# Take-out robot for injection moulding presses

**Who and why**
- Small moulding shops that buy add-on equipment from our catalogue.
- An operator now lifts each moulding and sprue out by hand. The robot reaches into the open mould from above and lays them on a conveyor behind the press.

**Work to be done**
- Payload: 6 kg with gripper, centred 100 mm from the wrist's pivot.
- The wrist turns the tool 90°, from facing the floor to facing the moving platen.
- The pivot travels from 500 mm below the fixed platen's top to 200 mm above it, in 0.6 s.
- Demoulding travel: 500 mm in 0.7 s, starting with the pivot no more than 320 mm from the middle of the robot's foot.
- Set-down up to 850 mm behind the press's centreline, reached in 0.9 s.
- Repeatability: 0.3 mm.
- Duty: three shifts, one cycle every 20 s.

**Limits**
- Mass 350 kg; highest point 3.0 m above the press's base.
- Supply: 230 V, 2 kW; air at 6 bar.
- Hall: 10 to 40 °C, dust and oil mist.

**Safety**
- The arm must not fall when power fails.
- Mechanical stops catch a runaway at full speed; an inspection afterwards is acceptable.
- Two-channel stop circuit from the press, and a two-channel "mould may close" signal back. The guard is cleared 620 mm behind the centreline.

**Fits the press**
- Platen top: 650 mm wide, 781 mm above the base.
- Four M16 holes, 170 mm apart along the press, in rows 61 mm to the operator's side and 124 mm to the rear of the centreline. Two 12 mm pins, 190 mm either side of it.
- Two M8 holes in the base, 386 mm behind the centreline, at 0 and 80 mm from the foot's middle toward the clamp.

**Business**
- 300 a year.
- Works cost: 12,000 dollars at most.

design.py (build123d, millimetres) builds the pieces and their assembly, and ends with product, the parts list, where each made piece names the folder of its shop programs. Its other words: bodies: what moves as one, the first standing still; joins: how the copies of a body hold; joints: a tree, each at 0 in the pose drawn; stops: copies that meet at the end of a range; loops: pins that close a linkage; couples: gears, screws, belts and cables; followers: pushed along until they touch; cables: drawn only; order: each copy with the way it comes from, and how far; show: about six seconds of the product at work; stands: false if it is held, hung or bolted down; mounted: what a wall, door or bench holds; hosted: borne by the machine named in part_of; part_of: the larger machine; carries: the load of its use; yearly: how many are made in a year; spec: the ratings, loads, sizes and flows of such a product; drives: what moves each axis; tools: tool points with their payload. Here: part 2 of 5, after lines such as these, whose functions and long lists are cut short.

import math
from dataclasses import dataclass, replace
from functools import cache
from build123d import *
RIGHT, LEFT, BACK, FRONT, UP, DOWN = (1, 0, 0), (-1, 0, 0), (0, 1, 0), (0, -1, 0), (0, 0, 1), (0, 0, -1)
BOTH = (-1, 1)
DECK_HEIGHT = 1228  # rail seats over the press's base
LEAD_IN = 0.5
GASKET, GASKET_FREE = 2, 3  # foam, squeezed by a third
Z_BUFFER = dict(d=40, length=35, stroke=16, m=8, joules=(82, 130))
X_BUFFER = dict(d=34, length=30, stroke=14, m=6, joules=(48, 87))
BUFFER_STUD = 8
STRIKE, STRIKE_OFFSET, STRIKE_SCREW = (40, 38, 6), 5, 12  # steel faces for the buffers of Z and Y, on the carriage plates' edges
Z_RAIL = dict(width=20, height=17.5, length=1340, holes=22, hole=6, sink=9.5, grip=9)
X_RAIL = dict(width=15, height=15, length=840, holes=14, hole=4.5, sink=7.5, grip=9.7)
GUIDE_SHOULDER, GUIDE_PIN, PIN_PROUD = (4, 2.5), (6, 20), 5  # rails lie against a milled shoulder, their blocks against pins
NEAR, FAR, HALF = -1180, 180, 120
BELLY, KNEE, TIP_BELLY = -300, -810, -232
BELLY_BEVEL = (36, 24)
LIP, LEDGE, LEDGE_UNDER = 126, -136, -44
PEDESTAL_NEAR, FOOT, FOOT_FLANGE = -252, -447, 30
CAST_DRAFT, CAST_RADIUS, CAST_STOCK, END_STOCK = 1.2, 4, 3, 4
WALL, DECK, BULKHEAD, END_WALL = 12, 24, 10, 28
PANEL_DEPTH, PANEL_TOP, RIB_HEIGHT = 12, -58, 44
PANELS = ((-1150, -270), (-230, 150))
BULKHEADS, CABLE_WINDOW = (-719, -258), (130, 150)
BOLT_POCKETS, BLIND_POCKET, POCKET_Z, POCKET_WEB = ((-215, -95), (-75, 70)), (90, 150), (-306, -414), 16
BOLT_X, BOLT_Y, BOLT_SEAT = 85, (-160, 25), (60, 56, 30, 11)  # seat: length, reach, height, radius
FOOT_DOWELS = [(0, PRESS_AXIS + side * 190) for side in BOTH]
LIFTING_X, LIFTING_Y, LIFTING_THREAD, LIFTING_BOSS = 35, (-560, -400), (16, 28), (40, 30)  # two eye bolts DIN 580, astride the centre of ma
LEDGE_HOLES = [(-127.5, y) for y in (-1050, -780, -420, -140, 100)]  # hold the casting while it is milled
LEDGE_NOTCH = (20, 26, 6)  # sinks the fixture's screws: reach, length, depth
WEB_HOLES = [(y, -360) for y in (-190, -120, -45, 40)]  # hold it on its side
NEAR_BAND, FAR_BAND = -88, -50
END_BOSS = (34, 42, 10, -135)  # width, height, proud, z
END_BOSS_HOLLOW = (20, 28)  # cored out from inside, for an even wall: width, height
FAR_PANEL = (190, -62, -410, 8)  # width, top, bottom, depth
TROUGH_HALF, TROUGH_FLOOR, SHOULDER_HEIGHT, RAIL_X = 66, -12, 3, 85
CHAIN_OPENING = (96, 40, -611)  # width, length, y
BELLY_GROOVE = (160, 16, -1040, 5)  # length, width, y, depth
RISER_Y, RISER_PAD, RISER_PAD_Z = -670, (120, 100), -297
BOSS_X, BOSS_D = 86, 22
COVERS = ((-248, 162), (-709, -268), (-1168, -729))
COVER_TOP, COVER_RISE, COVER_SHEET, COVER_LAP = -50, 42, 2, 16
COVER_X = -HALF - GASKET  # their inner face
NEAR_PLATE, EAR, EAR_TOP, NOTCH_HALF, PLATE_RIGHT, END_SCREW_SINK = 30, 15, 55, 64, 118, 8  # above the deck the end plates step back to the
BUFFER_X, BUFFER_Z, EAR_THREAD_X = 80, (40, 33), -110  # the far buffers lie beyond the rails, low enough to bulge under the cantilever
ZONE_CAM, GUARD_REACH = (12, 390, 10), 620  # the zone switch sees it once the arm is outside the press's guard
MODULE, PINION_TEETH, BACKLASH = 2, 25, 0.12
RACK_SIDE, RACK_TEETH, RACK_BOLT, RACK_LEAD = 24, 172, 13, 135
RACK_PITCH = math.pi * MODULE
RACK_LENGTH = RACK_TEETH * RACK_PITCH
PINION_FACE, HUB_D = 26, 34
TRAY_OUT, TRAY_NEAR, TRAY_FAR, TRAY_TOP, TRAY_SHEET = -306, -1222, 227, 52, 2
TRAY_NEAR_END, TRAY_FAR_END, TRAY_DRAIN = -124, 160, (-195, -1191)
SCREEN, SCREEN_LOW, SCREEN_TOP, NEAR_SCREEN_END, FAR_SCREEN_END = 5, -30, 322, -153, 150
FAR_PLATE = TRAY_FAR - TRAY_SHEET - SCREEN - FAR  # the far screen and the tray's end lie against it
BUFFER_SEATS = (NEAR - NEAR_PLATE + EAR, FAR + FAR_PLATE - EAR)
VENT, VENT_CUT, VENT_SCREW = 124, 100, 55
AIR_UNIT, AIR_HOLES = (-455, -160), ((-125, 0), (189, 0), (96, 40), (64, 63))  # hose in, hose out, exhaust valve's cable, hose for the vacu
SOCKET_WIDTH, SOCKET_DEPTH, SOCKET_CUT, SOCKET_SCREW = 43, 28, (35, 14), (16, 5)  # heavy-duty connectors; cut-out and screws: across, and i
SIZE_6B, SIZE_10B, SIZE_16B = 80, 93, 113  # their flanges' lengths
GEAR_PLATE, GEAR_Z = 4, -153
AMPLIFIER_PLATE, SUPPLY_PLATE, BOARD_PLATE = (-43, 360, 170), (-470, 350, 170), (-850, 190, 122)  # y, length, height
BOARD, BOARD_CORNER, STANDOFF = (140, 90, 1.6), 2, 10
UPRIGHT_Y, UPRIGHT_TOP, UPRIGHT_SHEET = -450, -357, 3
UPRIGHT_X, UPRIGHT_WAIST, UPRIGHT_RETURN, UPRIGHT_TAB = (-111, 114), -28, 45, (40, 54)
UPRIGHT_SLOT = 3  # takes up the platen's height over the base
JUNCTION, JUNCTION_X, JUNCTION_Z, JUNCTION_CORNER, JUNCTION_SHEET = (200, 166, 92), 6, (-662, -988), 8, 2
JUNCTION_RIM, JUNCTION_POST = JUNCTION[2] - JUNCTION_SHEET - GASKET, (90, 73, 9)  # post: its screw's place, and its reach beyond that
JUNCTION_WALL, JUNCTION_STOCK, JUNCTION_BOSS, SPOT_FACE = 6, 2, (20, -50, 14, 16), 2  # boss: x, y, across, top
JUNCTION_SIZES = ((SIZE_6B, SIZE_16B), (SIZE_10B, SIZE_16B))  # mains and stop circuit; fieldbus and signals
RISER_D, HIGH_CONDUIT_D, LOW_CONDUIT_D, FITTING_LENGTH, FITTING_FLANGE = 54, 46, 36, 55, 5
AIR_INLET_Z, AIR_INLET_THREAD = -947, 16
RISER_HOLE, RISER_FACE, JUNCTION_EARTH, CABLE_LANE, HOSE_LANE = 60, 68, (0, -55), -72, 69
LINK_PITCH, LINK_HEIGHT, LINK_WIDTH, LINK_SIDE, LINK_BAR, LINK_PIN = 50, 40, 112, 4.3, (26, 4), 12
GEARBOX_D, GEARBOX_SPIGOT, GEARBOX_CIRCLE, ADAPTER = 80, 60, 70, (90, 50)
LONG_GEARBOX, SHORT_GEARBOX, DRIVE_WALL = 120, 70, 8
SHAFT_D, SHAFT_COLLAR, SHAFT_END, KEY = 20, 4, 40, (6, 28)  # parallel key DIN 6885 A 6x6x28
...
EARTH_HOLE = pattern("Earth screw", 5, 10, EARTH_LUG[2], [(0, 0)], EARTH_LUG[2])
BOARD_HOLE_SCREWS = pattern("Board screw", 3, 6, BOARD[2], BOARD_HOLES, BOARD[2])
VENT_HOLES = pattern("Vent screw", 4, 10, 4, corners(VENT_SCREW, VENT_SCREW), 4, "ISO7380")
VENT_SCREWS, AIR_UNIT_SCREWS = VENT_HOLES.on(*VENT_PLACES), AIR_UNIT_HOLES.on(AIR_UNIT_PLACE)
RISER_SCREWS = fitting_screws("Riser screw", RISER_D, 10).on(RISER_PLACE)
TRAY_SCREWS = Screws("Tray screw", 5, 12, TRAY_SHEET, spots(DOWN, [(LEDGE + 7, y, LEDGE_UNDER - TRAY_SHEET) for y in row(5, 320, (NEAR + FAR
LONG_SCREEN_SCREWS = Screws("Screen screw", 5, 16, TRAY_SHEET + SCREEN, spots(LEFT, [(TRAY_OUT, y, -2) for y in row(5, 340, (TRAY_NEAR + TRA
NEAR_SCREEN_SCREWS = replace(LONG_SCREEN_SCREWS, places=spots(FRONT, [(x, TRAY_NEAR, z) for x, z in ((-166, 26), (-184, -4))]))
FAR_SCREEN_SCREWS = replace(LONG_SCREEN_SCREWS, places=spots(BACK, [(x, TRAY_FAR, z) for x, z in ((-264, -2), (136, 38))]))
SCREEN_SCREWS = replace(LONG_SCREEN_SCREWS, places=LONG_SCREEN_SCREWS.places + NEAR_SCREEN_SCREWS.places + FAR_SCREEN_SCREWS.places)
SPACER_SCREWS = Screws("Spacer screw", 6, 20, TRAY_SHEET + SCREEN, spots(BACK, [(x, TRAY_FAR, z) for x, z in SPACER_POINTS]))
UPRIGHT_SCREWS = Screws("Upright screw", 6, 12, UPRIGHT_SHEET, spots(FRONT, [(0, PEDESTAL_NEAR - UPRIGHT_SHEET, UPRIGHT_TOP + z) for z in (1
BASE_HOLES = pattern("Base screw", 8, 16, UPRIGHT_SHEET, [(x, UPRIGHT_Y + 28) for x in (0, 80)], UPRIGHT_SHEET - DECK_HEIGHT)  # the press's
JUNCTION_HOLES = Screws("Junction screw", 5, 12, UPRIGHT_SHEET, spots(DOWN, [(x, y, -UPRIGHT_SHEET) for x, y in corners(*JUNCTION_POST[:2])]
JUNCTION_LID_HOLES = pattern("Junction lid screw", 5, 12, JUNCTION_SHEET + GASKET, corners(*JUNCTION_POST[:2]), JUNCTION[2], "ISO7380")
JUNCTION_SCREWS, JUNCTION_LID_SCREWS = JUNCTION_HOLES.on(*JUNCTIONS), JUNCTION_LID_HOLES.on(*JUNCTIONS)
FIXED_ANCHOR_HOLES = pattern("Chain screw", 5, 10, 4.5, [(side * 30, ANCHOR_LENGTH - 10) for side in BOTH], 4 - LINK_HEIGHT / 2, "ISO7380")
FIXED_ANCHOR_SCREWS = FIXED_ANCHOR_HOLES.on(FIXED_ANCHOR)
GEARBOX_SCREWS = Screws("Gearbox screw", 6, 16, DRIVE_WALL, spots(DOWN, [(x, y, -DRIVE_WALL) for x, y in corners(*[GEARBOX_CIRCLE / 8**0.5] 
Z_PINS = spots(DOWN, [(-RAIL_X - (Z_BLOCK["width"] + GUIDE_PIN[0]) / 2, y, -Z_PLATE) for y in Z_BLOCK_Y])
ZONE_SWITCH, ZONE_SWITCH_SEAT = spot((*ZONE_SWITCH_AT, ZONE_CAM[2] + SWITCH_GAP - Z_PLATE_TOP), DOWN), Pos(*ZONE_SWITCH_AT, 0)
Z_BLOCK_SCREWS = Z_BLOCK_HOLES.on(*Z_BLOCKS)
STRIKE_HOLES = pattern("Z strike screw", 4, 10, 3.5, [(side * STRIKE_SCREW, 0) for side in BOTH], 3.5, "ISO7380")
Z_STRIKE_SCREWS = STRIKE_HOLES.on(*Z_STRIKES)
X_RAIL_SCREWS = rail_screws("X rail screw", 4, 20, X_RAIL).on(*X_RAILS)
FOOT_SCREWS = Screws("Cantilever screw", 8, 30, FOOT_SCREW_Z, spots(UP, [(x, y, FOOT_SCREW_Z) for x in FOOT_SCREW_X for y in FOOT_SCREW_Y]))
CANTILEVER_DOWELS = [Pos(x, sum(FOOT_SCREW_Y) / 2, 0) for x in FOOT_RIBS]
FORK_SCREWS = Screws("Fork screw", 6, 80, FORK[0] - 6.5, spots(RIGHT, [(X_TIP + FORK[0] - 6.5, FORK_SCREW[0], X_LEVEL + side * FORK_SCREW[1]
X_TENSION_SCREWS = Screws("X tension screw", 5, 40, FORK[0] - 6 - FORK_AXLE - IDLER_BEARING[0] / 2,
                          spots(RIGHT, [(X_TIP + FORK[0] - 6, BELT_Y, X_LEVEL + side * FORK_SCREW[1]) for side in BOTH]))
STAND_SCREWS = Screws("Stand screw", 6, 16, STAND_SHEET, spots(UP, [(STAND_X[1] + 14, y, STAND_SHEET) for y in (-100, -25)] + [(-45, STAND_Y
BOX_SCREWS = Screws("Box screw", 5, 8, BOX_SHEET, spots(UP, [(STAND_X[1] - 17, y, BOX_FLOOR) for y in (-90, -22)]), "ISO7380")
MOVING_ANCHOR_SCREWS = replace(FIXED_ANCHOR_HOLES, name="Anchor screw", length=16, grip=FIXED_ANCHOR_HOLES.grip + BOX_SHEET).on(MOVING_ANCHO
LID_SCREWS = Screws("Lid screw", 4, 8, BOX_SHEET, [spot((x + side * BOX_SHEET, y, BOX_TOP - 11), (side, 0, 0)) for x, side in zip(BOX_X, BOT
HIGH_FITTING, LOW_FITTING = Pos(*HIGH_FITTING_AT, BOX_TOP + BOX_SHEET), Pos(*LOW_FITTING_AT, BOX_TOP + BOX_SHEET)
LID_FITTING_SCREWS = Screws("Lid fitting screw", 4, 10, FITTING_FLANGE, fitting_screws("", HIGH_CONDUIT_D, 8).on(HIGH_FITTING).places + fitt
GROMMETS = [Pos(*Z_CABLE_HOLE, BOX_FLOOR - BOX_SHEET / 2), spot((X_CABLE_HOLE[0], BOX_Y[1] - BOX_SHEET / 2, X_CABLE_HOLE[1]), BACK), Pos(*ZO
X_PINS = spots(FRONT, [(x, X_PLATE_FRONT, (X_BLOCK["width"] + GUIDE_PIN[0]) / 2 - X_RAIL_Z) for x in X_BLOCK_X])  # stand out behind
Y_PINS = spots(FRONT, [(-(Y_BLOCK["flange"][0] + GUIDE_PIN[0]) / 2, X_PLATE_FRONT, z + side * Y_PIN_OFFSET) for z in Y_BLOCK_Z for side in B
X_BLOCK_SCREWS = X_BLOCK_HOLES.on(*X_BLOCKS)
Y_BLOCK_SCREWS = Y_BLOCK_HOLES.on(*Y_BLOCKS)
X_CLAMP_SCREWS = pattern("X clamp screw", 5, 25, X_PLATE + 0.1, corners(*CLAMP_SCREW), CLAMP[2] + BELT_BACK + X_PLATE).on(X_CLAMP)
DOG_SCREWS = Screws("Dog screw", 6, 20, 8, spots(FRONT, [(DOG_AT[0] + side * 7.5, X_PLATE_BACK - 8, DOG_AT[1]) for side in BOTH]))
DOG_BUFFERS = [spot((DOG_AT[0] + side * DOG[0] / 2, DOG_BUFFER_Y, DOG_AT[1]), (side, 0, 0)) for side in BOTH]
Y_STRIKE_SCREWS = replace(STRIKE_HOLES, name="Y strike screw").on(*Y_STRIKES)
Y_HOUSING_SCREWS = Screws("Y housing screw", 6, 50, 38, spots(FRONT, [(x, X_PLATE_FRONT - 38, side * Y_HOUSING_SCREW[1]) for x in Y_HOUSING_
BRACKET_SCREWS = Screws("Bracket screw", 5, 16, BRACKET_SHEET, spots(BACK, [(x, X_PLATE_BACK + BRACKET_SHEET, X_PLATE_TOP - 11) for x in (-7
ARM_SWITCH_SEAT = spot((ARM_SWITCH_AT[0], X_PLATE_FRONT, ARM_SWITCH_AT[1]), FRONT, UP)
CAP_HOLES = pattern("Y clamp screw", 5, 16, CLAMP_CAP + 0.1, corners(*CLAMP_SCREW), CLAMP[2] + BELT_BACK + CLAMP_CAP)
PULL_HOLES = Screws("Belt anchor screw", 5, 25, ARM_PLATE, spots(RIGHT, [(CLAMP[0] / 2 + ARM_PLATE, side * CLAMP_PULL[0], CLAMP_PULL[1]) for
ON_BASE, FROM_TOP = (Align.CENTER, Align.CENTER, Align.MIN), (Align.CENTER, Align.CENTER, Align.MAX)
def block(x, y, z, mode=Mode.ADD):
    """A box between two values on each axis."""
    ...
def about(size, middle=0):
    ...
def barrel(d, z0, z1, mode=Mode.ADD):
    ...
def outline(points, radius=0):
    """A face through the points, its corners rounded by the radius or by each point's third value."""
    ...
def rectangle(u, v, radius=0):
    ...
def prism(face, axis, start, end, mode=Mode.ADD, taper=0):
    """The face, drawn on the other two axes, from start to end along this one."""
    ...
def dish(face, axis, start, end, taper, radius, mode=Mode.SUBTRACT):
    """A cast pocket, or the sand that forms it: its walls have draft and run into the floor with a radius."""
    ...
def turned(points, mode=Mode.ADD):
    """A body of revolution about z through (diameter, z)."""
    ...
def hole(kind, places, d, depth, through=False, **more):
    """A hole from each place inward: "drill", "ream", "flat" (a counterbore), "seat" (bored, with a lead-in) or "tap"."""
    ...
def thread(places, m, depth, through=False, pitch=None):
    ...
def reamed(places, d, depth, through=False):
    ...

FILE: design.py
def tapped(screws, through=0):
    """The threads of the screws: through a wall of that thickness, or two pitches past their tips."""
    thread(deeper(screws.places, screws.grip), screws.m, through or screws.length - screws.grip + 2 * PITCH[screws.m], bool(through))


def clinched(screws, sheet):
    """The holes of the screws' self-clinching nuts."""
    hole("drill", deeper(screws.places, screws.grip), CLINCH[screws.m][0], sheet, True)


def clearance(screws, sink=0, start=0, length=None, d=None):
    """Clearance holes for the screws, from start under their heads, and counterbores of that depth."""
    hole("drill", deeper(screws.places, start), d or CLEARANCE[screws.m], length or screws.grip - start, True)
    if sink:
        hole("flat", deeper(screws.places, -sink), COUNTERBORE[screws.m], sink)


def bend(a, b, one, other, t, relief=0):
    """Turns the sharp corner of two walls, whose outer edge runs from a to b, into a bend; one and other point along the walls."""
    a, b, one, other = map(Vector, (a, b, one, other))
    if one.cross(other).dot(b - a) < 0:
        a, b = b, a
    plane, length, outer = Plane(a, x_dir=one, z_dir=one.cross(other)), (b - a).length, 2 * t
    extrude(plane * rectangle((0, outer), (0, outer)), length, mode=Mode.SUBTRACT)
    for start in (-relief, length) if relief else ():
        extrude(plane.offset(start) * rectangle((0, outer + t / 2), (0, outer + t / 2)), relief, mode=Mode.SUBTRACT)
    ring = Face(Wire.make_circle(outer), [Wire.make_circle(t)]).moved(Pos(outer, outer))
    extrude(plane * (ring & rectangle((0, outer), (0, outer))).face(), length, dir=plane.z_dir)


def gear_face(module, teeth, backlash):
    """Involute teeth of 20 degrees, the first on +x."""
    pitch, pressure = module * teeth / 2, math.radians(20)
    base, root, tip = pitch * math.cos(pressure), pitch - 1.25 * module, pitch + module

    def half(r):
        roll = math.acos(min(base / r, 1))
        return (math.pi * module - backlash) / 4 / pitch + math.tan(pressure) - pressure - math.tan(roll) + roll

    def polar(r, angle):
        return Vector(r * math.cos(angle), r * math.sin(angle))

    radii, step, edges = [base + (tip - base) * k / 5 for k in range(6)], 2 * math.pi / teeth, []
    for middle in (k * step for k in range(teeth)):
        rise, fall = ([polar(r, middle + side * half(r)) for r in radii] for side in BOTH)
        start, end = polar(root, middle - half(base)), polar(root, middle + half(base))
        edges += [Edge.make_line(start, rise[0]), Edge.make_spline(rise), Edge.make_three_point_arc(rise[-1], polar(tip, middle), fall[-1]),
                  Edge.make_spline(fall[::-1]), Edge.make_line(fall[0], end),
                  Edge.make_three_point_arc(end, polar(root, middle + step / 2), polar(root, middle + step - half(base)))]
    return Face(Wire(edges))


def rack_gap(module, backlash):
    """One gap of a rack on its pitch line, open toward +y."""
    half, slope = (math.pi * module + backlash) / 4, math.tan(math.radians(20))
    return outline([(side * (half + height * slope), height) for side, height in ((-1, module), (-1, -1.25 * module), (1, -1.25 * module), (1, module))])


# ---------------------------------------------------------------- the beam and what is fixed to it

SLOPE = math.tan(math.radians(CAST_DRAFT))


def girder_section(y):
    top, low, (wide, high) = SHOULDER_HEIGHT + CAST_STOCK, belly(y), BELLY_BEVEL
    left, ledge, flat = -HALF - CAST_STOCK, LEDGE_UNDER - CAST_STOCK, HALF - wide
    points = [(0, top), (LIP, top - LIP * SLOPE), (LIP, -12), (HALF, -24), (HALF, low + high), (flat, low + flat * SLOPE), (0, low), (-flat, low + flat * SLOPE),
              (left, low + high + 2), (left, ledge - 0.5), (LEDGE, ledge), (LEDGE, top + LEDGE * SLOPE)]
    return Plane.XZ.offset(-y) * outline(points)


def room_section(y):
    low, left, right = belly(y) + WALL, -HALF + WALL, HALF - PANEL_DEPTH - BULKHEAD
    return Plane.XZ.offset(-y) * outline([(left, -DECK, 8), (right, -DECK, 8), (right, low + 12, 8), (80, low, 8), (-80, low, 8), (left, low + 19, 8)])


def side_face(near, far, top, rise, radius):
    """A field on the beam's side whose lower edge follows the belly."""
    knee = [(KNEE, BELLY + rise, 40)] if near < KNEE < far else []
    return outline([(near, top), (near, belly(near) + rise), *knee, (far, belly(far) + rise), (far, top)], radius)


def window_face(near, far):
    return side_face(near + COVER_LAP, far - COVER_LAP, COVER_TOP - COVER_LAP, COVER_RISE + COVER_LAP, 12)


@cache
def beam_outside():
    """The casting as the sand forms it, with its stock; it parts at x = 0."""
    near, far, low = NEAR - END_STOCK, FAR + END_STOCK, FOOT - CAST_STOCK - 2
    with BuildPart() as beam:
        loft([girder_section(y) for y in (near, KNEE, far)], ruled=True)
        for side in (HALF, -HALF - CAST_STOCK):
            prism(outline([(PEDESTAL_NEAR, BELLY + 60), (PEDESTAL_NEAR, low, 6), (far + 10, low), (far + 10, BELLY + 60)]), "x", 0, side, taper=CAST_DRAFT)
        lean = 2 * HALF * SLOPE
        prism(outline([(0, near), (2 * HALF, near + lean), (2 * HALF, far - lean), (0, far), (-2 * HALF, far - lean), (-2 * HALF, near + lean)]), "z", 2 * FOOT, 50, Mode.INTERSECT)
        width, height, proud, z = END_BOSS
        for side in BOTH:
            prism(rectangle((near - proud, near + 12), about(height, z), 4), "x", 0, side * width / 2, taper=4)
        for span in PANELS:
            dish(side_face(*span, PANEL_TOP, RIB_HEIGHT, 16), "x", HALF, HALF - PANEL_DEPTH, 25, CAST_RADIUS)
        for span in BOLT_POCKETS:
            for side in BOTH:
                dish(rectangle(span, POCKET_Z[::-1], 12), "x", side * (HALF + CAST_STOCK), side * POCKET_WEB / 2, 2, CAST_RADIUS)
        dish(rectangle(BLIND_POCKET, POCKET_Z[::-1], 12), "x", HALF + CAST_STOCK, POCKET_WEB / 2, 2, CAST_RADIUS)
    return beam.part


@cache
def beam_room(prints=0):
    """The core of the three bays, which leaves through the windows."""
    near, far = NEAR + WALL, FAR - END_WALL + 4
    with BuildPart() as room:
        loft([room_section(y) for y in (near, KNEE, far)], ruled=True)
        prism(rectangle(BLIND_POCKET, (POCKET_Z[1], BELLY + 4 * WALL), 12), "x", -HALF + WALL, -POCKET_WEB / 2)  # lightens the pedestal
        for y in (NEAR, FAR):
            block(about(2 * HALF), about(2 * END_WALL, y), (NEAR_BAND, 0), Mode.SUBTRACT)
        proud, z = END_BOSS[2:]
        dish(rectangle(about(END_BOSS_HOLLOW[0]), about(END_BOSS_HOLLOW[1], z), 6), "y", near, near - proud, 5, CAST_RADIUS, Mode.ADD)
        for y in BULKHEADS:
            block(about(2 * HALF), about(BULKHEAD, y), (BELLY, 0), Mode.SUBTRACT)
            prism(rectangle(about(CABLE_WINDOW[0], -25), about(CABLE_WINDOW[1], GEAR_Z), 25), "y", *about(BULKHEAD, y))
        with Locations(*deeper(GEAR_PLATE_SCREWS.places, GEAR_PLATE), EARTH_BOSS):
            Cone(BOSS_D / 2 + 2, BOSS_D / 2, 20, align=FROM_TOP, mode=Mode.SUBTRACT)
        with Locations(*deeper(LIFTING_PLACES, DECK + TROUGH_FLOOR)):
            Cone(LIFTING_BOSS[0] / 2 - 3, LIFTING_BOSS[0] / 2 + 3, LIFTING_BOSS[1], align=FROM_TOP, mode=Mode.SUBTRACT)
        for span in COVERS:
            prism(window_face(*span), "x", -HALF + WALL + 4, -HALF - CAST_STOCK - prints)
    return room.part


def beam_panel(prints=0):
    """The core of the sunk field in the operator's end."""
    width, top, low, depth = FAR_PANEL
    with BuildPart() as core:
        prism(rectangle(about(width), (low, top), 12), "y", FAR + END_STOCK - depth, FAR + END_STOCK + prints)
    return core.part


def make_beam():
    with BuildPart() as beam:
        add(beam_outside())
        add([beam_room(), beam_panel()], mode=Mode.SUBTRACT)
        wide, long, shoulder = about(3 * HALF), (NEAR - 20, FAR + 20), RAIL_X - Z_RAIL["width"] / 2
        deck = [(wide[0], 20), (wide[0], 0), (-shoulder, 0), (-shoulder, SHOULDER_HEIGHT), (-TROUGH_HALF, SHOULDER_HEIGHT), (-TROUGH_HALF, TROUGH_FLOOR)]
        rack_shoulder = [(RACK_BACK + k * GUIDE_SHOULDER[0], z) for k, z in ((0, 0), (0, SHOULDER_HEIGHT), (1, SHOULDER_HEIGHT), (1, 0))]
        prism(outline(deck[:2] + rack_shoulder + deck[2:] + [(-x, z) for x, z in deck[::-1]]), "y", *long, Mode.SUBTRACT)
        block(wide, (long[0], NEAR), (NEAR_BAND, 20), Mode.SUBTRACT)
        block(wide, (FAR, long[1]), (FAR_BAND, 20), Mode.SUBTRACT)
        block(wide, long, (FOOT - 20, FOOT), Mode.SUBTRACT)
        block((wide[0], -HALF), long, (FOOT, LEDGE_UNDER), Mode.SUBTRACT)
        block(wide, about(RISER_PAD[1], RISER_Y), (BELLY - 5, RISER_PAD_Z), Mode.SUBTRACT)
        for y in BOLT_Y:
            for side in BOTH:
                seat = rectangle(about(BOLT_SEAT[0], y), (FOOT + FOOT_FLANGE, FOOT + FOOT_FLANGE + BOLT_SEAT[2]), BOLT_SEAT[3])
                prism(seat, "x", side * (HALF - BOLT_SEAT[1]), side * (HALF + 5), Mode.SUBTRACT)
        prism(rectangle(about(CHAIN_OPENING[0]), about(CHAIN_OPENING[1], CHAIN_OPENING[2]), 12), "z", -DECK - 1, 0, Mode.SUBTRACT)
        prism(rectangle(about(BELLY_GROOVE[0]), about(*BELLY_GROOVE[1:3]), 7), "z", BELLY, belly(BELLY_GROOVE[2]) + BELLY_GROOVE[3], Mode.SUBTRACT)
        hole("seat", [RISER_PLACE], RISER_D - 6, WALL - 3, True, fit=False)
        hole("drill", spots(DOWN, [(p.position.X, p.position.Y, FOOT) for p in PLATEN_BOLTS.places]), CLEARANCE[16], FOOT_FLANGE, True)
        for _, y in LEDGE_HOLES:
            prism(rectangle(about(LEDGE_NOTCH[1], y), (-LEDGE_NOTCH[2], 20), 6.5), "x", LEDGE, LEDGE + LEDGE_NOTCH[0], Mode.SUBTRACT)
        hole("drill", [Pos(x, y, SHOULDER_HEIGHT + 1) for x, y in LEDGE_HOLES], CLEARANCE[6], SHOULDER_HEIGHT + CAST_STOCK - LEDGE_UNDER + 2, True, first=True)
        hole("drill", spots(RIGHT, [(POCKET_WEB / 2, y, z) for y, z in WEB_HOLES]), CLEARANCE[6], POCKET_WEB, True, first=True)
        reamed(spots(DOWN, [(x, y, FOOT) for x, y in FOOT_DOWELS]), 12, 16)  # for the platen's two pins
        thread(LIFTING_PLACES, *LIFTING_THREAD)
        for screws in (Z_RAIL_SCREWS, RACK_SCREWS, ZONE_CAM_SCREWS, NEAR_PLATE_SCREWS, FAR_PLATE_SCREWS, COVER_SCREWS, GEAR_PLATE_SCREWS, EARTH_HOLE.on(EARTH_BOSS), TRAY_SCREWS, UPRIGHT_SCREWS,
                       FIXED_ANCHOR_SCREWS):
            tapped(screws)
        tapped(RISER_SCREWS, WALL - 3)
    return beam.part


def end_plate_face(low):
    over_tray = LEDGE_UNDER + 7
    left = [(-NOTCH_HALF, TROUGH_FLOOR, 7), (-NOTCH_HALF, EAR_TOP, 6), (LEDGE, EAR_TOP, 3), (LEDGE, over_tray, 3), (-PLATE_RIGHT, over_tray, 7), (-PLATE_RIGHT, low, 3)]
    return outline(left + [(PLATE_RIGHT, low, 3), (PLATE_RIGHT, EAR_TOP, 3), (NOTCH_HALF, EAR_TOP, 6), (NOTCH_HALF, TROUGH_FLOOR, 7)])


def make_near_plate():
    with BuildPart() as plate:
        prism(end_plate_face(NEAR_BAND), "y", NEAR, NEAR - NEAR_PLATE)
        block((LEDGE, PLATE_RIGHT), (NEAR, BUFFER_SEATS[0]), (0, EAR_TOP), Mode.SUBTRACT)
        clearance(NEAR_PLATE_SCREWS, END_SCREW_SINK)
        thread(END_BUFFERS[:2], Z_BUFFER["m"], EAR, True)
        thread([spot((EAR_THREAD_X, BUFFER_SEATS[0], BUFFER_Z[0]), BACK)], 8, EAR, True)
    return plate.part


def make_far_plate():
    with BuildPart() as plate:
        prism(end_plate_face(FAR_BAND), "y", FAR, FAR + FAR_PLATE)
        block((LEDGE, PLATE_RIGHT), (FAR, BUFFER_SEATS[1]), (0, EAR_TOP), Mode.SUBTRACT)
        clearance(FAR_PLATE_SCREWS, END_SCREW_SINK)
        thread(END_BUFFERS[2:], Z_BUFFER["m"], EAR, True)
        tapped(SPACER_SCREWS, EAR)
    return plate.part


def make_strike_plate():
    """Takes a buffer's whole nose; its screws' heads lie under its face."""
    with BuildPart() as plate:
        block(about(STRIKE[0]), about(STRIKE[1], STRIKE_OFFSET), (0, STRIKE[2]))
        clearance(STRIKE_HOLES, STRIKE[2] - STRIKE_HOLES.grip)
    return plate.part


def make_rack():
    """Along x from the middle of a tooth, the pitch line on y = 0."""
    with BuildPart() as rack:
        block((0, RACK_LENGTH), (MODULE - RACK_SIDE, MODULE), (0, RACK_SIDE))
        gap = rack_gap(MODULE, BACKLASH)
        extrude([Pos(x, 0) * gap for x in row(RACK_TEETH, RACK_PITCH, RACK_LENGTH / 2)], RACK_SIDE, mode=Mode.SUBTRACT)
        clearance(RACK_HOLES, RACK_SIDE - RACK_HOLES.grip)
    return rack.part


def make_zone_cam():
    with BuildPart() as cam:
        block(about(ZONE_CAM[0]), about(ZONE_CAM[1]), (0, ZONE_CAM[2]))
        clearance(ZONE_CAM_HOLES, ZONE_CAM[2] - ZONE_CAM_HOLES.grip)
    return cam.part

def cut_out(places, size, depth, radius=3):
    for place in places:
        extrude(Plane(place) * rectangle(about(size[0]), about(size[1]), radius), -depth, mode=Mode.SUBTRACT)


def socket_seats(places, length, sheet):
    cut_out(places, (SOCKET_CUT[0], length - 2 * SOCKET_CUT[1]), sheet)
    clinched(socket_holes(length).on(*places), sheet)


def cover_face(k):
    return side_face(*COVERS[k], COVER_TOP, COVER_RISE, 8)


def cover_sheet(k):
    prism(cover_face(k), "x", COVER_X, COVER_X - COVER_SHEET)
    clearance(COVER_SCREW_SETS[k], length=COVER_SHEET)
    hole("drill", [EARTH_STUDS[k]], EARTH_HOLE.m, COVER_SHEET, True)


def cover_gasket(k):
    """Self-adhesive, on the cover; as thick as it is cut."""
    with BuildPart() as gasket:
        prism(cover_face(k), "x", COVER_X, COVER_X + GASKET_FREE)
        prism(window_face(*COVERS[k]), "x", COVER_X, COVER_X + GASKET_FREE, Mode.SUBTRACT)
        clearance(COVER_SCREW_SETS[k], start=COVER_SHEET, length=GASKET_FREE)
    return gasket.part


def make_fan_gasket():
    return cover_gasket(0)


def make_air_gasket():
    return cover_gasket(1)


def make_socket_gasket():
    return cover_gasket(2)


def make_fan_cover():
    with BuildPart() as cover:
        cover_sheet(0)
        cut_out(VENT_PLACES[:1], (VENT_CUT, VENT_CUT), COVER_SHEET, 8)
        clinched(VENT_HOLES.on(VENT_PLACES[0]), COVER_SHEET)
    return cover.part


def make_air_cover():
    with BuildPart() as cover:
        cover_sheet(1)
        clinched(AIR_UNIT_SCREWS, COVER_SHEET)
        hole("drill", [AIR_UNIT_PLACE * Pos(*point, 0) for point in AIR_HOLES], GROMMET_HOLE, COVER_SHEET, True)
    return cover.part


def make_socket_cover():
    with BuildPart() as cover:
        cover_sheet(2)
        cut_out(VENT_PLACES[1:], (VENT_CUT, VENT_CUT), COVER_SHEET, 8)
        clinched(VENT_HOLES.on(VENT_PLACES[1]), COVER_SHEET)
        socket_seats(COVER_SOCKET_PLACES, SIZE_6B, COVER_SHEET)
    return cover.part


def gear_plate(k):
    y, length, height = (AMPLIFIER_PLATE, SUPPLY_PLATE, BOARD_PLATE)[k]
    prism(rectangle(about(length, y), about(height, GEAR_Z), 6), "x", BOSS_X - GEAR_PLATE, BOSS_X)
    clearance(GEAR_PLATE_SCREW_SETS[k], d=6.5)


def make_amplifier_plate():
    with BuildPart() as plate:
        gear_plate(0)
        tapped(AMPLIFIER_SCREWS, GEAR_PLATE)
        tapped(RESISTOR_SCREWS, GEAR_PLATE)
    return plate.part


def make_supply_plate():
    with BuildPart() as plate:
        gear_plate(1)
        tapped(FILTER_SCREWS, GEAR_PLATE)
        tapped(HAT_RAIL_SCREWS, GEAR_PLATE)
    return plate.part


def make_board_plate():
    with BuildPart() as plate:
        gear_plate(2)
        hole("drill", deeper(STANDOFFS, -GEAR_PLATE), 4.2, GEAR_PLATE, True)
    return plate.part


def make_interface_board():
    with BuildPart() as board:
        prism(rectangle(about(BOARD[0]), about(BOARD[1]), BOARD_CORNER), "z", 0, BOARD[2])
        clearance(BOARD_HOLE_SCREWS, d=3.2)
    return board.part


def make_tray():
    """Catches the rack's grease and carries the screens."""
    t, low, inner = TRAY_SHEET, LEDGE_UNDER - TRAY_SHEET, -HALF - 0.5
    back = 2.5 * t
    with BuildPart() as tray:
        block((TRAY_OUT, inner), (TRAY_NEAR, TRAY_FAR), (low, low + t))
        block((TRAY_OUT, TRAY_OUT + t), (TRAY_NEAR + back, TRAY_FAR - back), (low, TRAY_TOP))
        for y, way, end in ((TRAY_NEAR, 1, TRAY_NEAR_END), (TRAY_FAR, -1, TRAY_FAR_END)):
            root = min(end, inner)
            beyond = [(root, low + back), (end, low + back, 3)] if end > root else []
            prism(outline([(TRAY_OUT + back, low), (root, low), *beyond, (end, TRAY_TOP, 3), (TRAY_OUT + 1, TRAY_TOP), (TRAY_OUT + 1, low + back), (TRAY_OUT + back, low + back)]), "y", y, y + way * t)
            bend((TRAY_OUT + back, y, low), (root, y, low), (0, way, 0), UP, t, back)
        bend((TRAY_OUT, TRAY_NEAR + back, low), (TRAY_OUT, TRAY_FAR - back, low), RIGHT, UP, t, back)
        for screws in (TRAY_SCREWS, SCREEN_SCREWS, SPACER_SCREWS):
            clearance(screws, length=t)
        hole("drill", [Pos(*TRAY_DRAIN, low + t)], 10, t, True)
    return tray.part


def make_long_screen():
    with BuildPart() as screen:
        prism(rectangle((TRAY_NEAR + TRAY_SHEET + SCREEN + 1, TRAY_FAR - TRAY_SHEET - SCREEN - 1), (SCREEN_LOW, SCREEN_TOP), 4), "x", SCREEN_X, SCREEN_X + SCREEN)
        clearance(LONG_SCREEN_SCREWS, start=TRAY_SHEET, d=7)  # room for the plastic to grow
    return screen.part


def make_near_screen():
    with BuildPart() as screen:
        prism(rectangle((SCREEN_X + 1, NEAR_SCREEN_END), (SCREEN_LOW, SCREEN_TOP), 4), "y", TRAY_NEAR + TRAY_SHEET, TRAY_NEAR + TRAY_SHEET + SCREEN)
        clearance(NEAR_SCREEN_SCREWS, start=TRAY_SHEET, d=7)
    return screen.part


def make_far_screen():
    with BuildPart() as screen:
        prism(rectangle((SCREEN_X + 1, FAR_SCREEN_END), (SCREEN_LOW, SCREEN_TOP), 4), "y", TRAY_FAR - TRAY_SHEET, TRAY_FAR - TRAY_SHEET - SCREEN)
        for screws in (FAR_SCREEN_SCREWS, SPACER_SCREWS):
            clearance(screws, start=TRAY_SHEET, length=SCREEN, d=7)
    return screen.part


def sleeve_profile(d, bore, length, edge=0.3):
    return [(bore, 0), (d - 2 * edge, 0), (d, edge), (d, length - edge), (d - 2 * edge, length), (bore, length)]


def sleeve(d, bore, length):
    with BuildPart() as part:
        turned(sleeve_profile(d, bore, length))
    return part.part


def make_upright():
    """Stands on the press's base beside the platen, and is tied to the pedestal."""
    t, (left, right), low, y = UPRIGHT_SHEET, UPRIGHT_X, -DECK_HEIGHT, UPRIGHT_Y
    back, tab, reach = 2.5 * t, about(UPRIGHT_TAB[0]), JUNCTION[1] / 2 + 2
    upper, lower = JUNCTION_Z
    edge = [(left, upper - reach, 5), (UPRIGHT_WAIST, upper - reach, 8), (UPRIGHT_WAIST, lower + reach, 8), (left + 14, lower + reach, 5), (left + 14, lower - reach, 5), (UPRIGHT_WAIST, lower - reach, 8)]
    with BuildPart() as upright:
        prism(outline([(left, UPRIGHT_TOP), *edge, (UPRIGHT_WAIST, low), (right, low), (right, UPRIGHT_TOP)]), "y", y, y + t)
        block((right - t, right), (y, y + UPRIGHT_RETURN), (low + back, UPRIGHT_TOP - back))
        block((left, right - back), (y, PEDESTAL_NEAR - back), (UPRIGHT_TOP - t, UPRIGHT_TOP))
        block(tab, (y, PEDESTAL_NEAR), (UPRIGHT_TOP - t, UPRIGHT_TOP))
        block(tab, (PEDESTAL_NEAR - t, PEDESTAL_NEAR), (UPRIGHT_TOP, UPRIGHT_TOP + UPRIGHT_TAB[1] - 6))
        block((UPRIGHT_WAIST, right - back), (y, y + UPRIGHT_RETURN), (low, low + t))
        bend((right, y, low + back), (right, y, UPRIGHT_TOP - back), LEFT, BACK, t, back)
        bend((left, y, UPRIGHT_TOP), (right - back, y, UPRIGHT_TOP), DOWN, BACK, t)
        bend((tab[0], PEDESTAL_NEAR, UPRIGHT_TOP - t), (tab[1], PEDESTAL_NEAR, UPRIGHT_TOP - t), FRONT, UP, t)
        bend((UPRIGHT_WAIST, y, low), (right - back, y, low), UP, BACK, t)
        with BuildSketch(*map(Plane, UPRIGHT_SCREWS.places)):
            SlotCenterToCenter(UPRIGHT_SLOT, CLEARANCE[UPRIGHT_SCREWS.m], rotation=90)
        extrude(amount=-t, mode=Mode.SUBTRACT)
        clearance(BASE_HOLES)
        clearance(JUNCTION_SCREWS)
    return upright.part


def junction_face():
    return rectangle(about(JUNCTION[0]), about(JUNCTION[1]), JUNCTION_CORNER)


def junction_room_face():
    """With a post in each corner for the screws."""
    wide, high = (size / 2 - JUNCTION_WALL for size in JUNCTION[:2])
    x, y = (place - JUNCTION_POST[2] for place in JUNCTION_POST[:2])
    upper = [(wide, y, 5.5), (x, y, 7), (x, high, 5.5)]
    upper += [(-x, y, r) for x, y, r in upper[::-1]]
    return outline(upper + [(x, -y, r) for x, y, r in upper[::-1]])


@cache
def junction_outside():
    """It parts at the rim."""
    with BuildPart() as tub:
        prism(junction_face(), "z", JUNCTION_RIM + JUNCTION_STOCK, 0, taper=CAST_DRAFT)
    return tub.part


@cache
def junction_room(prints=0):
    """The core, with a hollow for the earth boss."""
    rim, (x, y, d, top) = JUNCTION_RIM + JUNCTION_STOCK, JUNCTION_BOSS
    with BuildPart() as room:
        prism(junction_room_face(), "z", rim, JUNCTION_WALL, taper=CAST_DRAFT)
        with Locations((x, y, top)):
            Cone(d / 2 + 2, d / 2, top - JUNCTION_WALL, align=FROM_TOP, mode=Mode.SUBTRACT)
        fillet(room.faces().sort_by(Axis.Z)[0].edges(), 3)
        if prints:
            prism(rectangle(*[about(2 * (place - JUNCTION_POST[2])) for place in JUNCTION_POST[:2]], 8), "z", rim, rim + prints, taper=3)
    return room.part


def junction_tub():
    """The riser runs through its top and bottom."""
    add(junction_outside())
    add(junction_room(), mode=Mode.SUBTRACT)
    block(about(JUNCTION[0]), about(JUNCTION[1]), (JUNCTION_RIM, JUNCTION[2]), Mode.SUBTRACT)
    for place in RISER_HOLES:
        with Locations(place):
            barrel(RISER_FACE, 0, SPOT_FACE, Mode.SUBTRACT)
    hole("seat", RISER_HOLES, RISER_HOLE, JUNCTION[1] / 2 - JUNCTION_POST[1] + JUNCTION_POST[2], True, fit=False)
    tapped(JUNCTION_HOLES)
    tapped(JUNCTION_LID_HOLES)


def make_upper_junction_box():
    """The mains pass through it, so it is earthed."""
    with BuildPart() as box:
        junction_tub()
        tapped(EARTH_HOLE.on(JUNCTION_EARTH_BOSS))
    return box.part


def make_lower_junction_box():
    with BuildPart() as box:
        junction_tub()
        hole("flat", deeper([AIR_INLET], -SPOT_FACE), 26, SPOT_FACE)
        thread([AIR_INLET], AIR_INLET_THREAD, JUNCTION_WALL, True, 1.5)
    return box.part


def junction_lid(sizes):
    prism(junction_face(), "z", JUNCTION[2] - JUNCTION_SHEET, JUNCTION[2])
    clearance(JUNCTION_LID_HOLES, length=JUNCTION_SHEET)
    for place, size in zip(SOCKETS_ON_JUNCTION, sizes):
        socket_seats([place], size, JUNCTION_SHEET)


def make_upper_junction_lid():
    with BuildPart() as lid:
        junction_lid(JUNCTION_SIZES[0])
        hole("drill", [JUNCTION_STUD], EARTH_HOLE.m, JUNCTION_SHEET, True)
    return lid.part


def make_lower_junction_lid():
    with BuildPart() as lid:
        junction_lid(JUNCTION_SIZES[1])
    return lid.part


def make_junction_gasket():
    """Self-adhesive, on the lid; as thick as it is cut."""
    top = JUNCTION[2] - JUNCTION_SHEET
    with BuildPart() as gasket:
        prism(junction_face(), "z", top - GASKET_FREE, top)
        prism(junction_room_face(), "z", top - GASKET_FREE, top, Mode.SUBTRACT)
        clearance(JUNCTION_LID_HOLES, start=JUNCTION_SHEET, length=GASKET_FREE)
    return gasket.part


# ---------------------------------------------------------------- wheels of the drives, from the gearbox's face

PINION_SPAN, PULLEY_SPAN, COLLAR_SPAN = (-WHEEL_END, -SHAFT_COLLAR), (-WHEEL_END, -PULLEY_TOP), (-PULLEY_TOP, -SHAFT_COLLAR)


def wheel_bore_profile(low, top):
    return [(SHAFT_D + 2 * LEAD_IN, top), (SHAFT_D, top - LEAD_IN), (SHAFT_D, low + LEAD_IN), (SHAFT_D + 2 * LEAD_IN, low)]


def wheel_bore(low, top):
    turned([(0, top), *wheel_bore_profile(low, top), (0, low)], Mode.SUBTRACT)
    block((0, KEYWAY_TOP), about(KEY[0]), (low, top), Mode.SUBTRACT)


def make_pinion():
    with BuildPart() as pinion:
        prism(gear_face(MODULE, PINION_TEETH, BACKLASH), "z", -WHEEL_END, PINION_FACE - WHEEL_END)
        barrel(HUB_D, *PINION_SPAN)
        wheel_bore(*PINION_SPAN)
    return pinion.part


def pulley_face():
    with BuildSketch() as face:
        Circle(PULLEY_D / 2)
        with PolarLocations(PULLEY_D / 2 - GROOVE_DEPTH + GROOVE_R + 1, PULLEY_TEETH):
            SlotCenterToCenter(2, 2 * GROOVE_R, mode=Mode.SUBTRACT)
    return face.sketch.face()


def make_pulley():
    with BuildPart() as pulley:
        prism(pulley_face(), "z", *PULLEY_SPAN)
        wheel_bore(*PULLEY_SPAN)
    return pulley.part


def make_pulley_collar():
    """The pulley's flange toward the gearbox; a wide washer is the other."""
    with BuildPart() as collar:
        barrel(HUB_D, *COLLAR_SPAN)
        barrel(PULLEY_FLANGE[0], -PULLEY_TOP, PULLEY_FLANGE[1] - PULLEY_TOP)
        wheel_bore(*COLLAR_SPAN)
    return collar.part


END_WASHER, PULLEY_WASHER = (WASHER_D, CLEARANCE[6], WASHER_T), (PULLEY_FLANGE[0], CLEARANCE[6], WASHER_T)
IDLER_SLEEVE = (IDLER_BEARING[3] - 0.1, IDLER_BEARING[0] + 0.1, IDLER_WIDTH - 2 * IDLER_BEARING[2])
IDLER_RING = (*IDLER_SLEEVE[:2], IDLER_GAP - IDLER_PLAY)
IDLER_BORE = 24


def make_end_washer():
    return sleeve(*END_WASHER)


def make_pulley_washer():
    return sleeve(*PULLEY_WASHER)


def make_idler_sleeve():
    return sleeve(*IDLER_SLEEVE)


def make_idler_ring():
    return sleeve(*IDLER_RING)


def idler_seat_profile():
    half, (_, outside, width, _) = IDLER_WIDTH / 2, IDLER_BEARING
    outside -= BEARING_GRIP
    return [(outside + 2 * LEAD_IN, half), (outside, half - LEAD_IN), (outside, half - width), (IDLER_BORE, half - width)]


def idler(d):
    """A flanged roller on two ball bearings."""
    half, rim = IDLER_WIDTH / 2, d + 2 * IDLER_RIM[0]
    upper = [(d, half - IDLER_RIM[1]), (rim, half - IDLER_RIM[1]), (rim, half), *idler_seat_profile()]
    with BuildPart() as roller:
        turned(upper + [(across, -z) for across, z in upper[::-1]])
    return roller.part


def make_x_idler():
    return idler(PULLEY_D)


def make_y_idler():
    return idler(Y_IDLER_D)


AXLE_D = IDLER_BEARING[0] - 0.02
X_AXLE_PROFILE = [(d, z - FORK[1] / 2) for d, z in sleeve_profile(AXLE_D, 0, FORK[1], LEAD_IN)]


def make_x_axle():
    with BuildPart() as axle:
        turned(X_AXLE_PROFILE)
        tapped(X_TENSION_SCREWS.on(X_IDLER.inverse()), IDLER_BEARING[0])
    return axle.part


def y_axle_profile():
    front, shoulder, foot = BELT_LEVEL - 1, -IDLER_WIDTH / 2, -X_PLATE_FRONT
    return [(0, front), (AXLE_D - 2 * LEAD_IN, front), (AXLE_D, front - LEAD_IN), (AXLE_D, shoulder), (IDLER_SLEEVE[0], shoulder), (IDLER_SLEEVE[0], shoulder - 2),
            (AXLE_POST, shoulder - 3.5), (AXLE_POST, foot), (AXLE_D, foot), (AXLE_D, foot - AXLE_PILOT + LEAD_IN), (AXLE_D - 2 * LEAD_IN, foot - AXLE_PILOT), (0, foot - AXLE_PILOT)]


def make_y_axle():
    with BuildPart() as axle:
        turned(y_axle_profile())
    return axle.part


CLAMP_GROOVES = row(CLAMP_TEETH, BELT_PITCH)
CLAMP_GROOVE = (BELT_WIDTH + 3.4, 3.2)  # straight over the belt's whole width


def make_belt_clamp():
    """The belt's teeth lie in its grooves; the ribs stand a tenth lower than the belt's back."""
    length, width, floor = CLAMP
    with BuildPart() as clamp:
        prism(rectangle(about(length), about(width), 2), "z", 0, floor + BELT_BACK - 0.1)
        block(about(length), about(BELT_WIDTH + 1), (floor, floor + BELT_BACK), Mode.SUBTRACT)
        with BuildSketch(Plane.XY.offset(floor - GROOVE_DEPTH)):
            with Locations(*[(x, 0) for x in CLAMP_GROOVES]):
                SlotOverall(*CLAMP_GROOVE, rotation=90)
        extrude(amount=GROOVE_DEPTH + BELT_BACK, mode=Mode.SUBTRACT)
        tapped(CAP_HOLES, floor + BELT_BACK - 0.1)
        thread(deeper(PULL_HOLES.places, PULL_HOLES.grip), PULL_HOLES.m, 22)
    return clamp.part


def make_clamp_cap():
    with BuildPart() as cap:
        prism(rectangle(about(CLAMP[0]), about(CLAMP[1] + 4), 3), "z", CLAMP[2] + BELT_BACK, CLAMP[2] + BELT_BACK + CLAMP_CAP)
        clearance(CAP_HOLES, length=CLAMP_CAP)
    return cap.part


# ---------------------------------------------------------------- Z carriage and cantilever

def make_z_plate():
    (left, right), (near, far), t = Z_PLATE_X, Z_PLATE_Y, Z_PLATE
    x, y = Z_DRIVE_AT
    low, high = about(ZONE_LOBE[1], ZONE_SWITCH_AT[1])
    with BuildPart() as plate:
        switch_lobe = [(right, low, 9), (ZONE_LOBE[0], low, 10), (ZONE_LOBE[0], high, 10), (right, high, 9)]
        drive_lobe = [(left, y + Z_LOBE_R, 12), (x - Z_LOBE_R, y + Z_LOBE_R, 40), (x - Z_LOBE_R, y - Z_LOBE_R, 40), (left - 6, y - Z_LOBE_R, 12), (left + 14, near, 12)]
        prism(outline([(right, near), *switch_lobe, (right, far), (left, far), *drive_lobe], 6), "z", -t, 0)
        hole("seat", [spot((x, y, -t), DOWN)], Z_LOBE_POCKET, t - DRIVE_WALL, fit=False)
        hole("seat", [Z_DRIVE], GEARBOX_SPIGOT, DRIVE_WALL, True)
        clearance(GEARBOX_SCREWS.on(Z_DRIVE))
        clearance(Z_BLOCK_SCREWS, t - Z_BLOCK_SCREWS.grip)
        tapped(FOOT_SCREWS, t)
        tapped(STAND_SCREWS, t)
        tapped(Z_STRIKE_SCREWS)
        reamed(CANTILEVER_DOWELS, 8, 10)
        reamed(Z_PINS, GUIDE_PIN[0], GUIDE_PIN[1] - PIN_PROUD + 0.5)
        thread([ZONE_SWITCH_SEAT], 12, t, True, 1)
    return plate.part


X_LOW, X_TOP = X_LEVEL - X_DEPTH / 2, X_LEVEL + X_DEPTH / 2
SHELF = (X_LEVEL + BELT_LEVEL - DRIVE_WALL, X_LEVEL + BELT_LEVEL)
STOP_Z, STOP_DEPTH = X_LEVEL + DOG_AT[1], X_BOX[0] - 2
X_SHOULDER, X_FRONT = X_SEAT - GUIDE_SHOULDER[1], X_SEAT - CAST_STOCK - 2  # the rails' shoulders, and the face as cast
STOP_BOSS_X, STOP_BOSS_FACE = X_STOPS[0] - STOP_BOSS_D / 2 + STOP_FLAT, X_SHOULDER + 1
X_SHOULDERS, X_SEAT_START = about(2 * X_RAIL_Z - X_RAIL["width"], X_LEVEL), (X_RAIL_START - 4, X_RAIL_START + 20)  # no shoulder where the cutter enters


@cache
def cantilever_outside():
    """A box with two flanges for the rails in front of it, and rims and ribs behind."""
    stock, (shoulder, heel, toe, deep), front, tip = CAST_STOCK, GUSSET, X_FRONT, X_TIP + CAST_STOCK
    under = [(X_ROOT, -stock - 2), (shoulder - stock, -stock - 2), (shoulder - stock, deep), (heel, deep, 10), (toe, X_LOW, 30), (tip, X_LOW, 14), (tip, X_TOP, 14)]
    bay_side = rectangle((DRIVE_BAY[0], X_ROOT + BAY_WALL), (DRIVE_BAY_LOW, X_TOP), 6)
    inner = about(X_DEPTH - 2 * X_FLANGE + 2, X_LEVEL)
    shelf = (SHELF[0] - stock, SHELF[1] + stock)
    bay = (DRIVE_BAY[0] + BAY_WALL, DRIVE_BAY[1] - BAY_WALL)
    with BuildPart() as casting:
        prism(outline([(X_ROOT, X_LOW, 6), (tip, X_LOW, 14), (tip, X_TOP, 14), (X_ROOT, X_TOP)]), "y", WEB_Y, X_RIM[0], taper=CAST_DRAFT)
        dish(rectangle((X_ROOT - 20, tip + 20), (deep, X_LOW + WEB + 3)), "y", X_RIM[0], X_BOX[1], 5, 2)  # a land for the vise
        prism(outline([(BACK_RIBS[1], X_RIM[0]), (tip + 1, X_RIM[1]), (tip + 1, X_RIM[0] + 1), (BACK_RIBS[1], X_RIM[0] + 1)]), "z", deep, X_TOP, Mode.SUBTRACT)
        for near, far in zip((X_ROOT + BAY_WALL, *[x + 6 for x in BACK_RIBS]), (*[x - 6 for x in BACK_RIBS], X_TIP - 240)):
            dish(rectangle((near, far), (X_LOW + WEB + 10, X_TOP - 10), 10), "y", X_RIM[0], X_BOX[1], 5, CAST_RADIUS)
        for end in (X_RIM[0], WEB_Y - WEB / 2):
            prism(bay_side, "y", WEB_Y, end, taper=CAST_DRAFT)
        dish(rectangle((bay[0], X_ROOT - 1), (DRIVE_BAY_LOW + BAY_WALL, X_TOP - BAY_WALL), 10), "y", X_RIM[0], WEB_Y + WEB / 2, 3, CAST_RADIUS)
        prism(outline([*under, (X_ROOT, X_TOP)]), "y", WEB_Y, front, taper=CAST_DRAFT)
        dish(rectangle((X_ROOT - 20, X_TIP - TIP_WALL + 1), inner, 9), "y", front, X_BOX[0], CAST_DRAFT, CAST_RADIUS)
        prism(rectangle((X_TIP - TIP_WALL - 8, tip + 2), about(BELT_NOTCH, X_LEVEL)), "y", front, X_BOX[0], Mode.SUBTRACT, 2)
        for wall, low in (((DRIVE_BAY[0] + 1, bay[0] + 3), DRIVE_BAY_LOW + 4), ((bay[1] - 2, DRIVE_BAY[1]), shelf[0] - 2)):
            prism(rectangle(wall, (low, X_TOP - 4)), "y", WEB_Y, DRIVE_BAY_FRONT, taper=CAST_DRAFT)
        prism(rectangle(about(bay[1] - bay[0] + 10, sum(bay) / 2), (shelf[0] - 1, shelf[1] + 1)), "y", WEB_Y, DRIVE_BAY_FRONT + 2, taper=CAST_DRAFT)
        prism(rectangle(X_FOOT, (-stock - 2, X_FOOT_T + 3)), "y", WEB_Y, X_FOOT_Y, taper=CAST_DRAFT)
        for x in FOOT_RIBS:
            loft([Plane.XZ.offset(-y) * rectangle(about(FOOT_RIB[0] - 2 * (X_BOX[0] - y) * SLOPE, x), (X_LOW, top)) for y, top in ((X_BOX[0] + 1, FOOT_RIB[1]), (X_FOOT_Y + 2, X_FOOT_T + 3))])
        for x, z, d, end in ((*SMALL_BOSS, X_BOX[0] - SMALL_BOSS_PROUD), (STOP_BOSS_X, STOP_Z, STOP_BOSS_D, STOP_BOSS_FACE)):
            prism(Pos(x, z) * Face(Wire.make_circle(d / 2)), "y", X_BOX[0] + 1, end, taper=CAST_DRAFT)
        prism(rectangle((X_STOPS[1] - stock, X_TIP - 10), about(DOG[1], STOP_Z), 6), "y", X_BOX[0] + 1, STOP_BOSS_FACE, taper=CAST_DRAFT)
    return casting.part

@cache
def cantilever_room(prints=0):
    """The core of the box, which leaves through the windows."""
    front, back = X_BOX[0] + X_BOX_WALL, X_BOX[1] - X_BOX_WALL
    with BuildPart() as room:
        block((X_ROOT + X_BOX_END, X_TIP - X_BOX_END), (front, back), (X_LOW + WEB, X_TOP - WEB))
        fillet(room.edges(), CAST_RADIUS + 2)
        dish(Pos(*SMALL_BOSS[:2]) * Face(Wire.make_circle(SMALL_BOSS_HOLLOW / 2)), "y", front, front - SMALL_BOSS_PROUD, 3, CAST_RADIUS - 1, Mode.ADD)
        for x in X_WINDOWS:
            prism(rectangle(about(X_WINDOW[0], x), about(X_WINDOW[1], X_LEVEL), 10), "y", front, X_BOX[0] - prints, taper=3)
    return room.part


def make_cantilever():
    with BuildPart() as cantilever:
        add(cantilever_outside())
        add(cantilever_room(), mode=Mode.SUBTRACT)
        tall, deep, seats = (-50, X_TOP + 10), (0, X_RIM[0] + 5), (X_SEAT_START[0], X_TIP + 10)
        block(seats, (X_FRONT, X_SHOULDER), tall, Mode.SUBTRACT)
        block(X_SEAT_START, (X_FRONT, X_SEAT), tall, Mode.SUBTRACT)
        for span in zip(tall, X_SHOULDERS):
            block(seats, (X_FRONT, X_SEAT), span, Mode.SUBTRACT)
        block((X_TIP, X_TIP + 10), deep, tall, Mode.SUBTRACT)
        block((X_ROOT - 5, GUSSET[0]), deep, (-30, 0), Mode.SUBTRACT)
        for x, side in zip(X_STOPS, BOTH):
            block((x, x - side * 8), (X_FRONT, STOP_DEPTH), about(STOP_BOSS_D + 4, STOP_Z), Mode.SUBTRACT)
        with Locations(X_DRIVE):
            barrel(GEARBOX_D + 4, 0, 20, Mode.SUBTRACT)
        hole("seat", [X_DRIVE], GEARBOX_SPIGOT, DRIVE_WALL + CAST_STOCK + 1, True)
        clearance(GEARBOX_SCREWS.on(X_DRIVE))
        hole("flat", deeper(GEARBOX_SCREWS.on(X_DRIVE).places, -5), COUNTERBORE[8], 5)
        clearance(FOOT_SCREWS, 6)
        fixing = X_BOX[1] - X_BOX_WALL  # these hold the casting while it is milled
        hole("drill", spots(FRONT, [(x, fixing, X_LEVEL) for x in X_WINDOWS[1:-1]]), CLEARANCE[6], X_RIM[0] - fixing, True, first=True)
        reamed([place * Rot(180, 0, 0) for place in CANTILEVER_DOWELS], 8.05, 11)
        tapped(X_RAIL_SCREWS)
        tapped(FORK_SCREWS)
    return cantilever.part


def make_fork():
    """Hides the return roller; two screws draw its axle outward to tension the belt."""
    length, height = FORK
    with BuildPart() as fork:
        prism(rectangle(FORK_Y, about(height, X_LEVEL), 5), "x", X_TIP, X_TIP + length)
        prism(rectangle(about(FORK_POCKET[0], BELT_Y), about(IDLER_WIDTH + 2 * IDLER_GAP, X_LEVEL), 8.5), "x", X_TIP, X_TIP + FORK_POCKET[1], Mode.SUBTRACT)
        with BuildSketch(Plane(X_IDLER)):
            SlotCenterToCenter(2 * FORK_TAKE_UP, IDLER_BEARING[0] + 0.1)
        extrude(amount=height / 2, both=True, mode=Mode.SUBTRACT)
        clearance(FORK_SCREWS, length - FORK_SCREWS.grip)
        clearance(X_TENSION_SCREWS, 6, length=X_TENSION_SCREWS.grip - FORK_TAKE_UP + 1)
    return fork.part


def make_cable_stand():
    t, (left, right), (front, back), top = STAND_SHEET, STAND_X, STAND_Y, BOX_FLOOR - BOX_SHEET
    gap = 2.5 * t
    with BuildPart() as stand:
        block((left, right), (front, front + t), (0, top))
        block((right - t, right), (front, back), (0, top))
        block((right, right + STAND_FLANGE), (front + gap, back), (0, t))
        block((right - STAND_FLANGE - t, right), (front + gap, back), (top - t, top))
        block((left, right - gap), (front, front + STAND_FLANGE + t), (0, t))
        bend((right, front, gap), (right, front, top - gap), LEFT, BACK, t, gap)
        bend((right - t, front + gap, 0), (right - t, back, 0), RIGHT, UP, t)
        bend((right, front + gap, top), (right, back, top), LEFT, DOWN, t)
        bend((left, front, 0), (right - gap, front, 0), BACK, UP, t)
        clearance(STAND_SCREWS)
        clinched(BOX_SCREWS, t)
    return stand.part


def make_cable_box():
    """Takes the chain's moving end; its tongue carries the upper run."""
    t, (left, right), (front, back), low = BOX_SHEET, BOX_X, BOX_Y, BOX_FLOOR - BOX_SHEET
    gap, tongue = 2.5 * t, LINK_WIDTH / 2 - 2
    with BuildPart() as box:
        prism(outline([(left, back), (left, front), (-tongue, front), (-tongue, BOX_TONGUE, 8), (tongue, BOX_TONGUE, 8), (tongue, front), (right, front), (right, back)]), "z", low, BOX_FLOOR)
        block((left + gap, right - gap), (back - t, back), (low, BOX_TOP))
        for x, side in zip(BOX_X, BOTH):
            block((x, x - side * t), (front, back - gap), (low, BOX_TOP - t))
            bend((x, front, low), (x, back - gap, low), (-side, 0, 0), UP, t)
        bend((left + gap, back, low), (right - gap, back, low), FRONT, UP, t, gap)
        clearance(BOX_SCREWS)
        hole("drill", deeper(GROMMETS, -t / 2), GROMMET_HOLE, t, True)
        clearance(MOVING_ANCHOR_SCREWS, start=FIXED_ANCHOR_HOLES.grip)
        clinched(LID_SCREWS, t)
    return box.part


def make_box_lid():
    t, top = BOX_SHEET, BOX_TOP + BOX_SHEET
    with BuildPart() as lid:
        block((BOX_X[0] - t, BOX_X[1] + t), BOX_Y, (BOX_TOP, top))
        for x, side in zip(BOX_X, BOTH):
            block((x, x + side * t), BOX_Y, (BOX_TOP - LID_SKIRT, top))
            bend((x + side * t, BOX_Y[0], top), (x + side * t, BOX_Y[1], top), (-side, 0, 0), DOWN, t)
        hole("drill", [HIGH_FITTING], HIGH_CONDUIT_D - 6, t, True)
        hole("drill", [LOW_FITTING], LOW_CONDUIT_D - 6, t, True)
        clearance(LID_SCREWS)
        clinched(LID_FITTING_SCREWS, t)
    return lid.part


# ---------------------------------------------------------------- X carriage

def make_x_plate():
    (left, right), (end, half) = X_PLATE_X, TONGUE
    with BuildPart() as plate:
        notch = [(right, FORK_NOTCH[1]), (*FORK_NOTCH, 9)]
        points = [(right, X_PLATE_LOW), *[(x, -z, *r) for x, z, *r in notch], *notch[::-1], (right, X_PLATE_TOP), (X_EARS[0], X_PLATE_TOP), (X_EARS[0], X_PLATE_HALF, 9), (left, X_PLATE_HALF), (left, half, 9), (end, half), (end, -half),
                  (left, -half, 9), (left, -X_PLATE_HALF), (X_EARS[1] - 34, -X_PLATE_HALF, 12), (X_EARS[1], X_PLATE_LOW + 16, 12), (X_EARS[1], X_PLATE_LOW)]
        prism(outline(points, 4), "y", X_PLATE_FRONT, X_PLATE_BACK)
        clearance(X_BLOCK_SCREWS, X_PLATE - X_BLOCK_SCREWS.grip)
        clearance(DOG_SCREWS, X_PLATE - DOG_SCREWS.grip)
        clearance(X_CLAMP_SCREWS, length=X_PLATE)
        for screws in (Y_BLOCK_SCREWS, Y_HOUSING_SCREWS, BRACKET_SCREWS):
            tapped(screws, X_PLATE)
        reamed(deeper(Y_IDLERS, X_PLATE_FRONT), IDLER_BEARING[0], X_PLATE, True)
        reamed(X_PINS + Y_PINS, GUIDE_PIN[0], X_PLATE, True)
        thread([ARM_SWITCH_SEAT], 12, X_PLATE, True, 1)
        tapped(Y_STRIKE_SCREWS)
    return plate.part


def make_stop_dog():
    with BuildPart() as dog:
        prism(rectangle(about(DOG[0], DOG_AT[0]), about(DOG[1], DOG_AT[1]), 1), "y", X_PLATE_BACK, X_PLATE_BACK + DOG[2])
        tapped(DOG_SCREWS)
        thread(DOG_BUFFERS, X_BUFFER["m"], BUFFER_STUD + 2)
    return dog.part
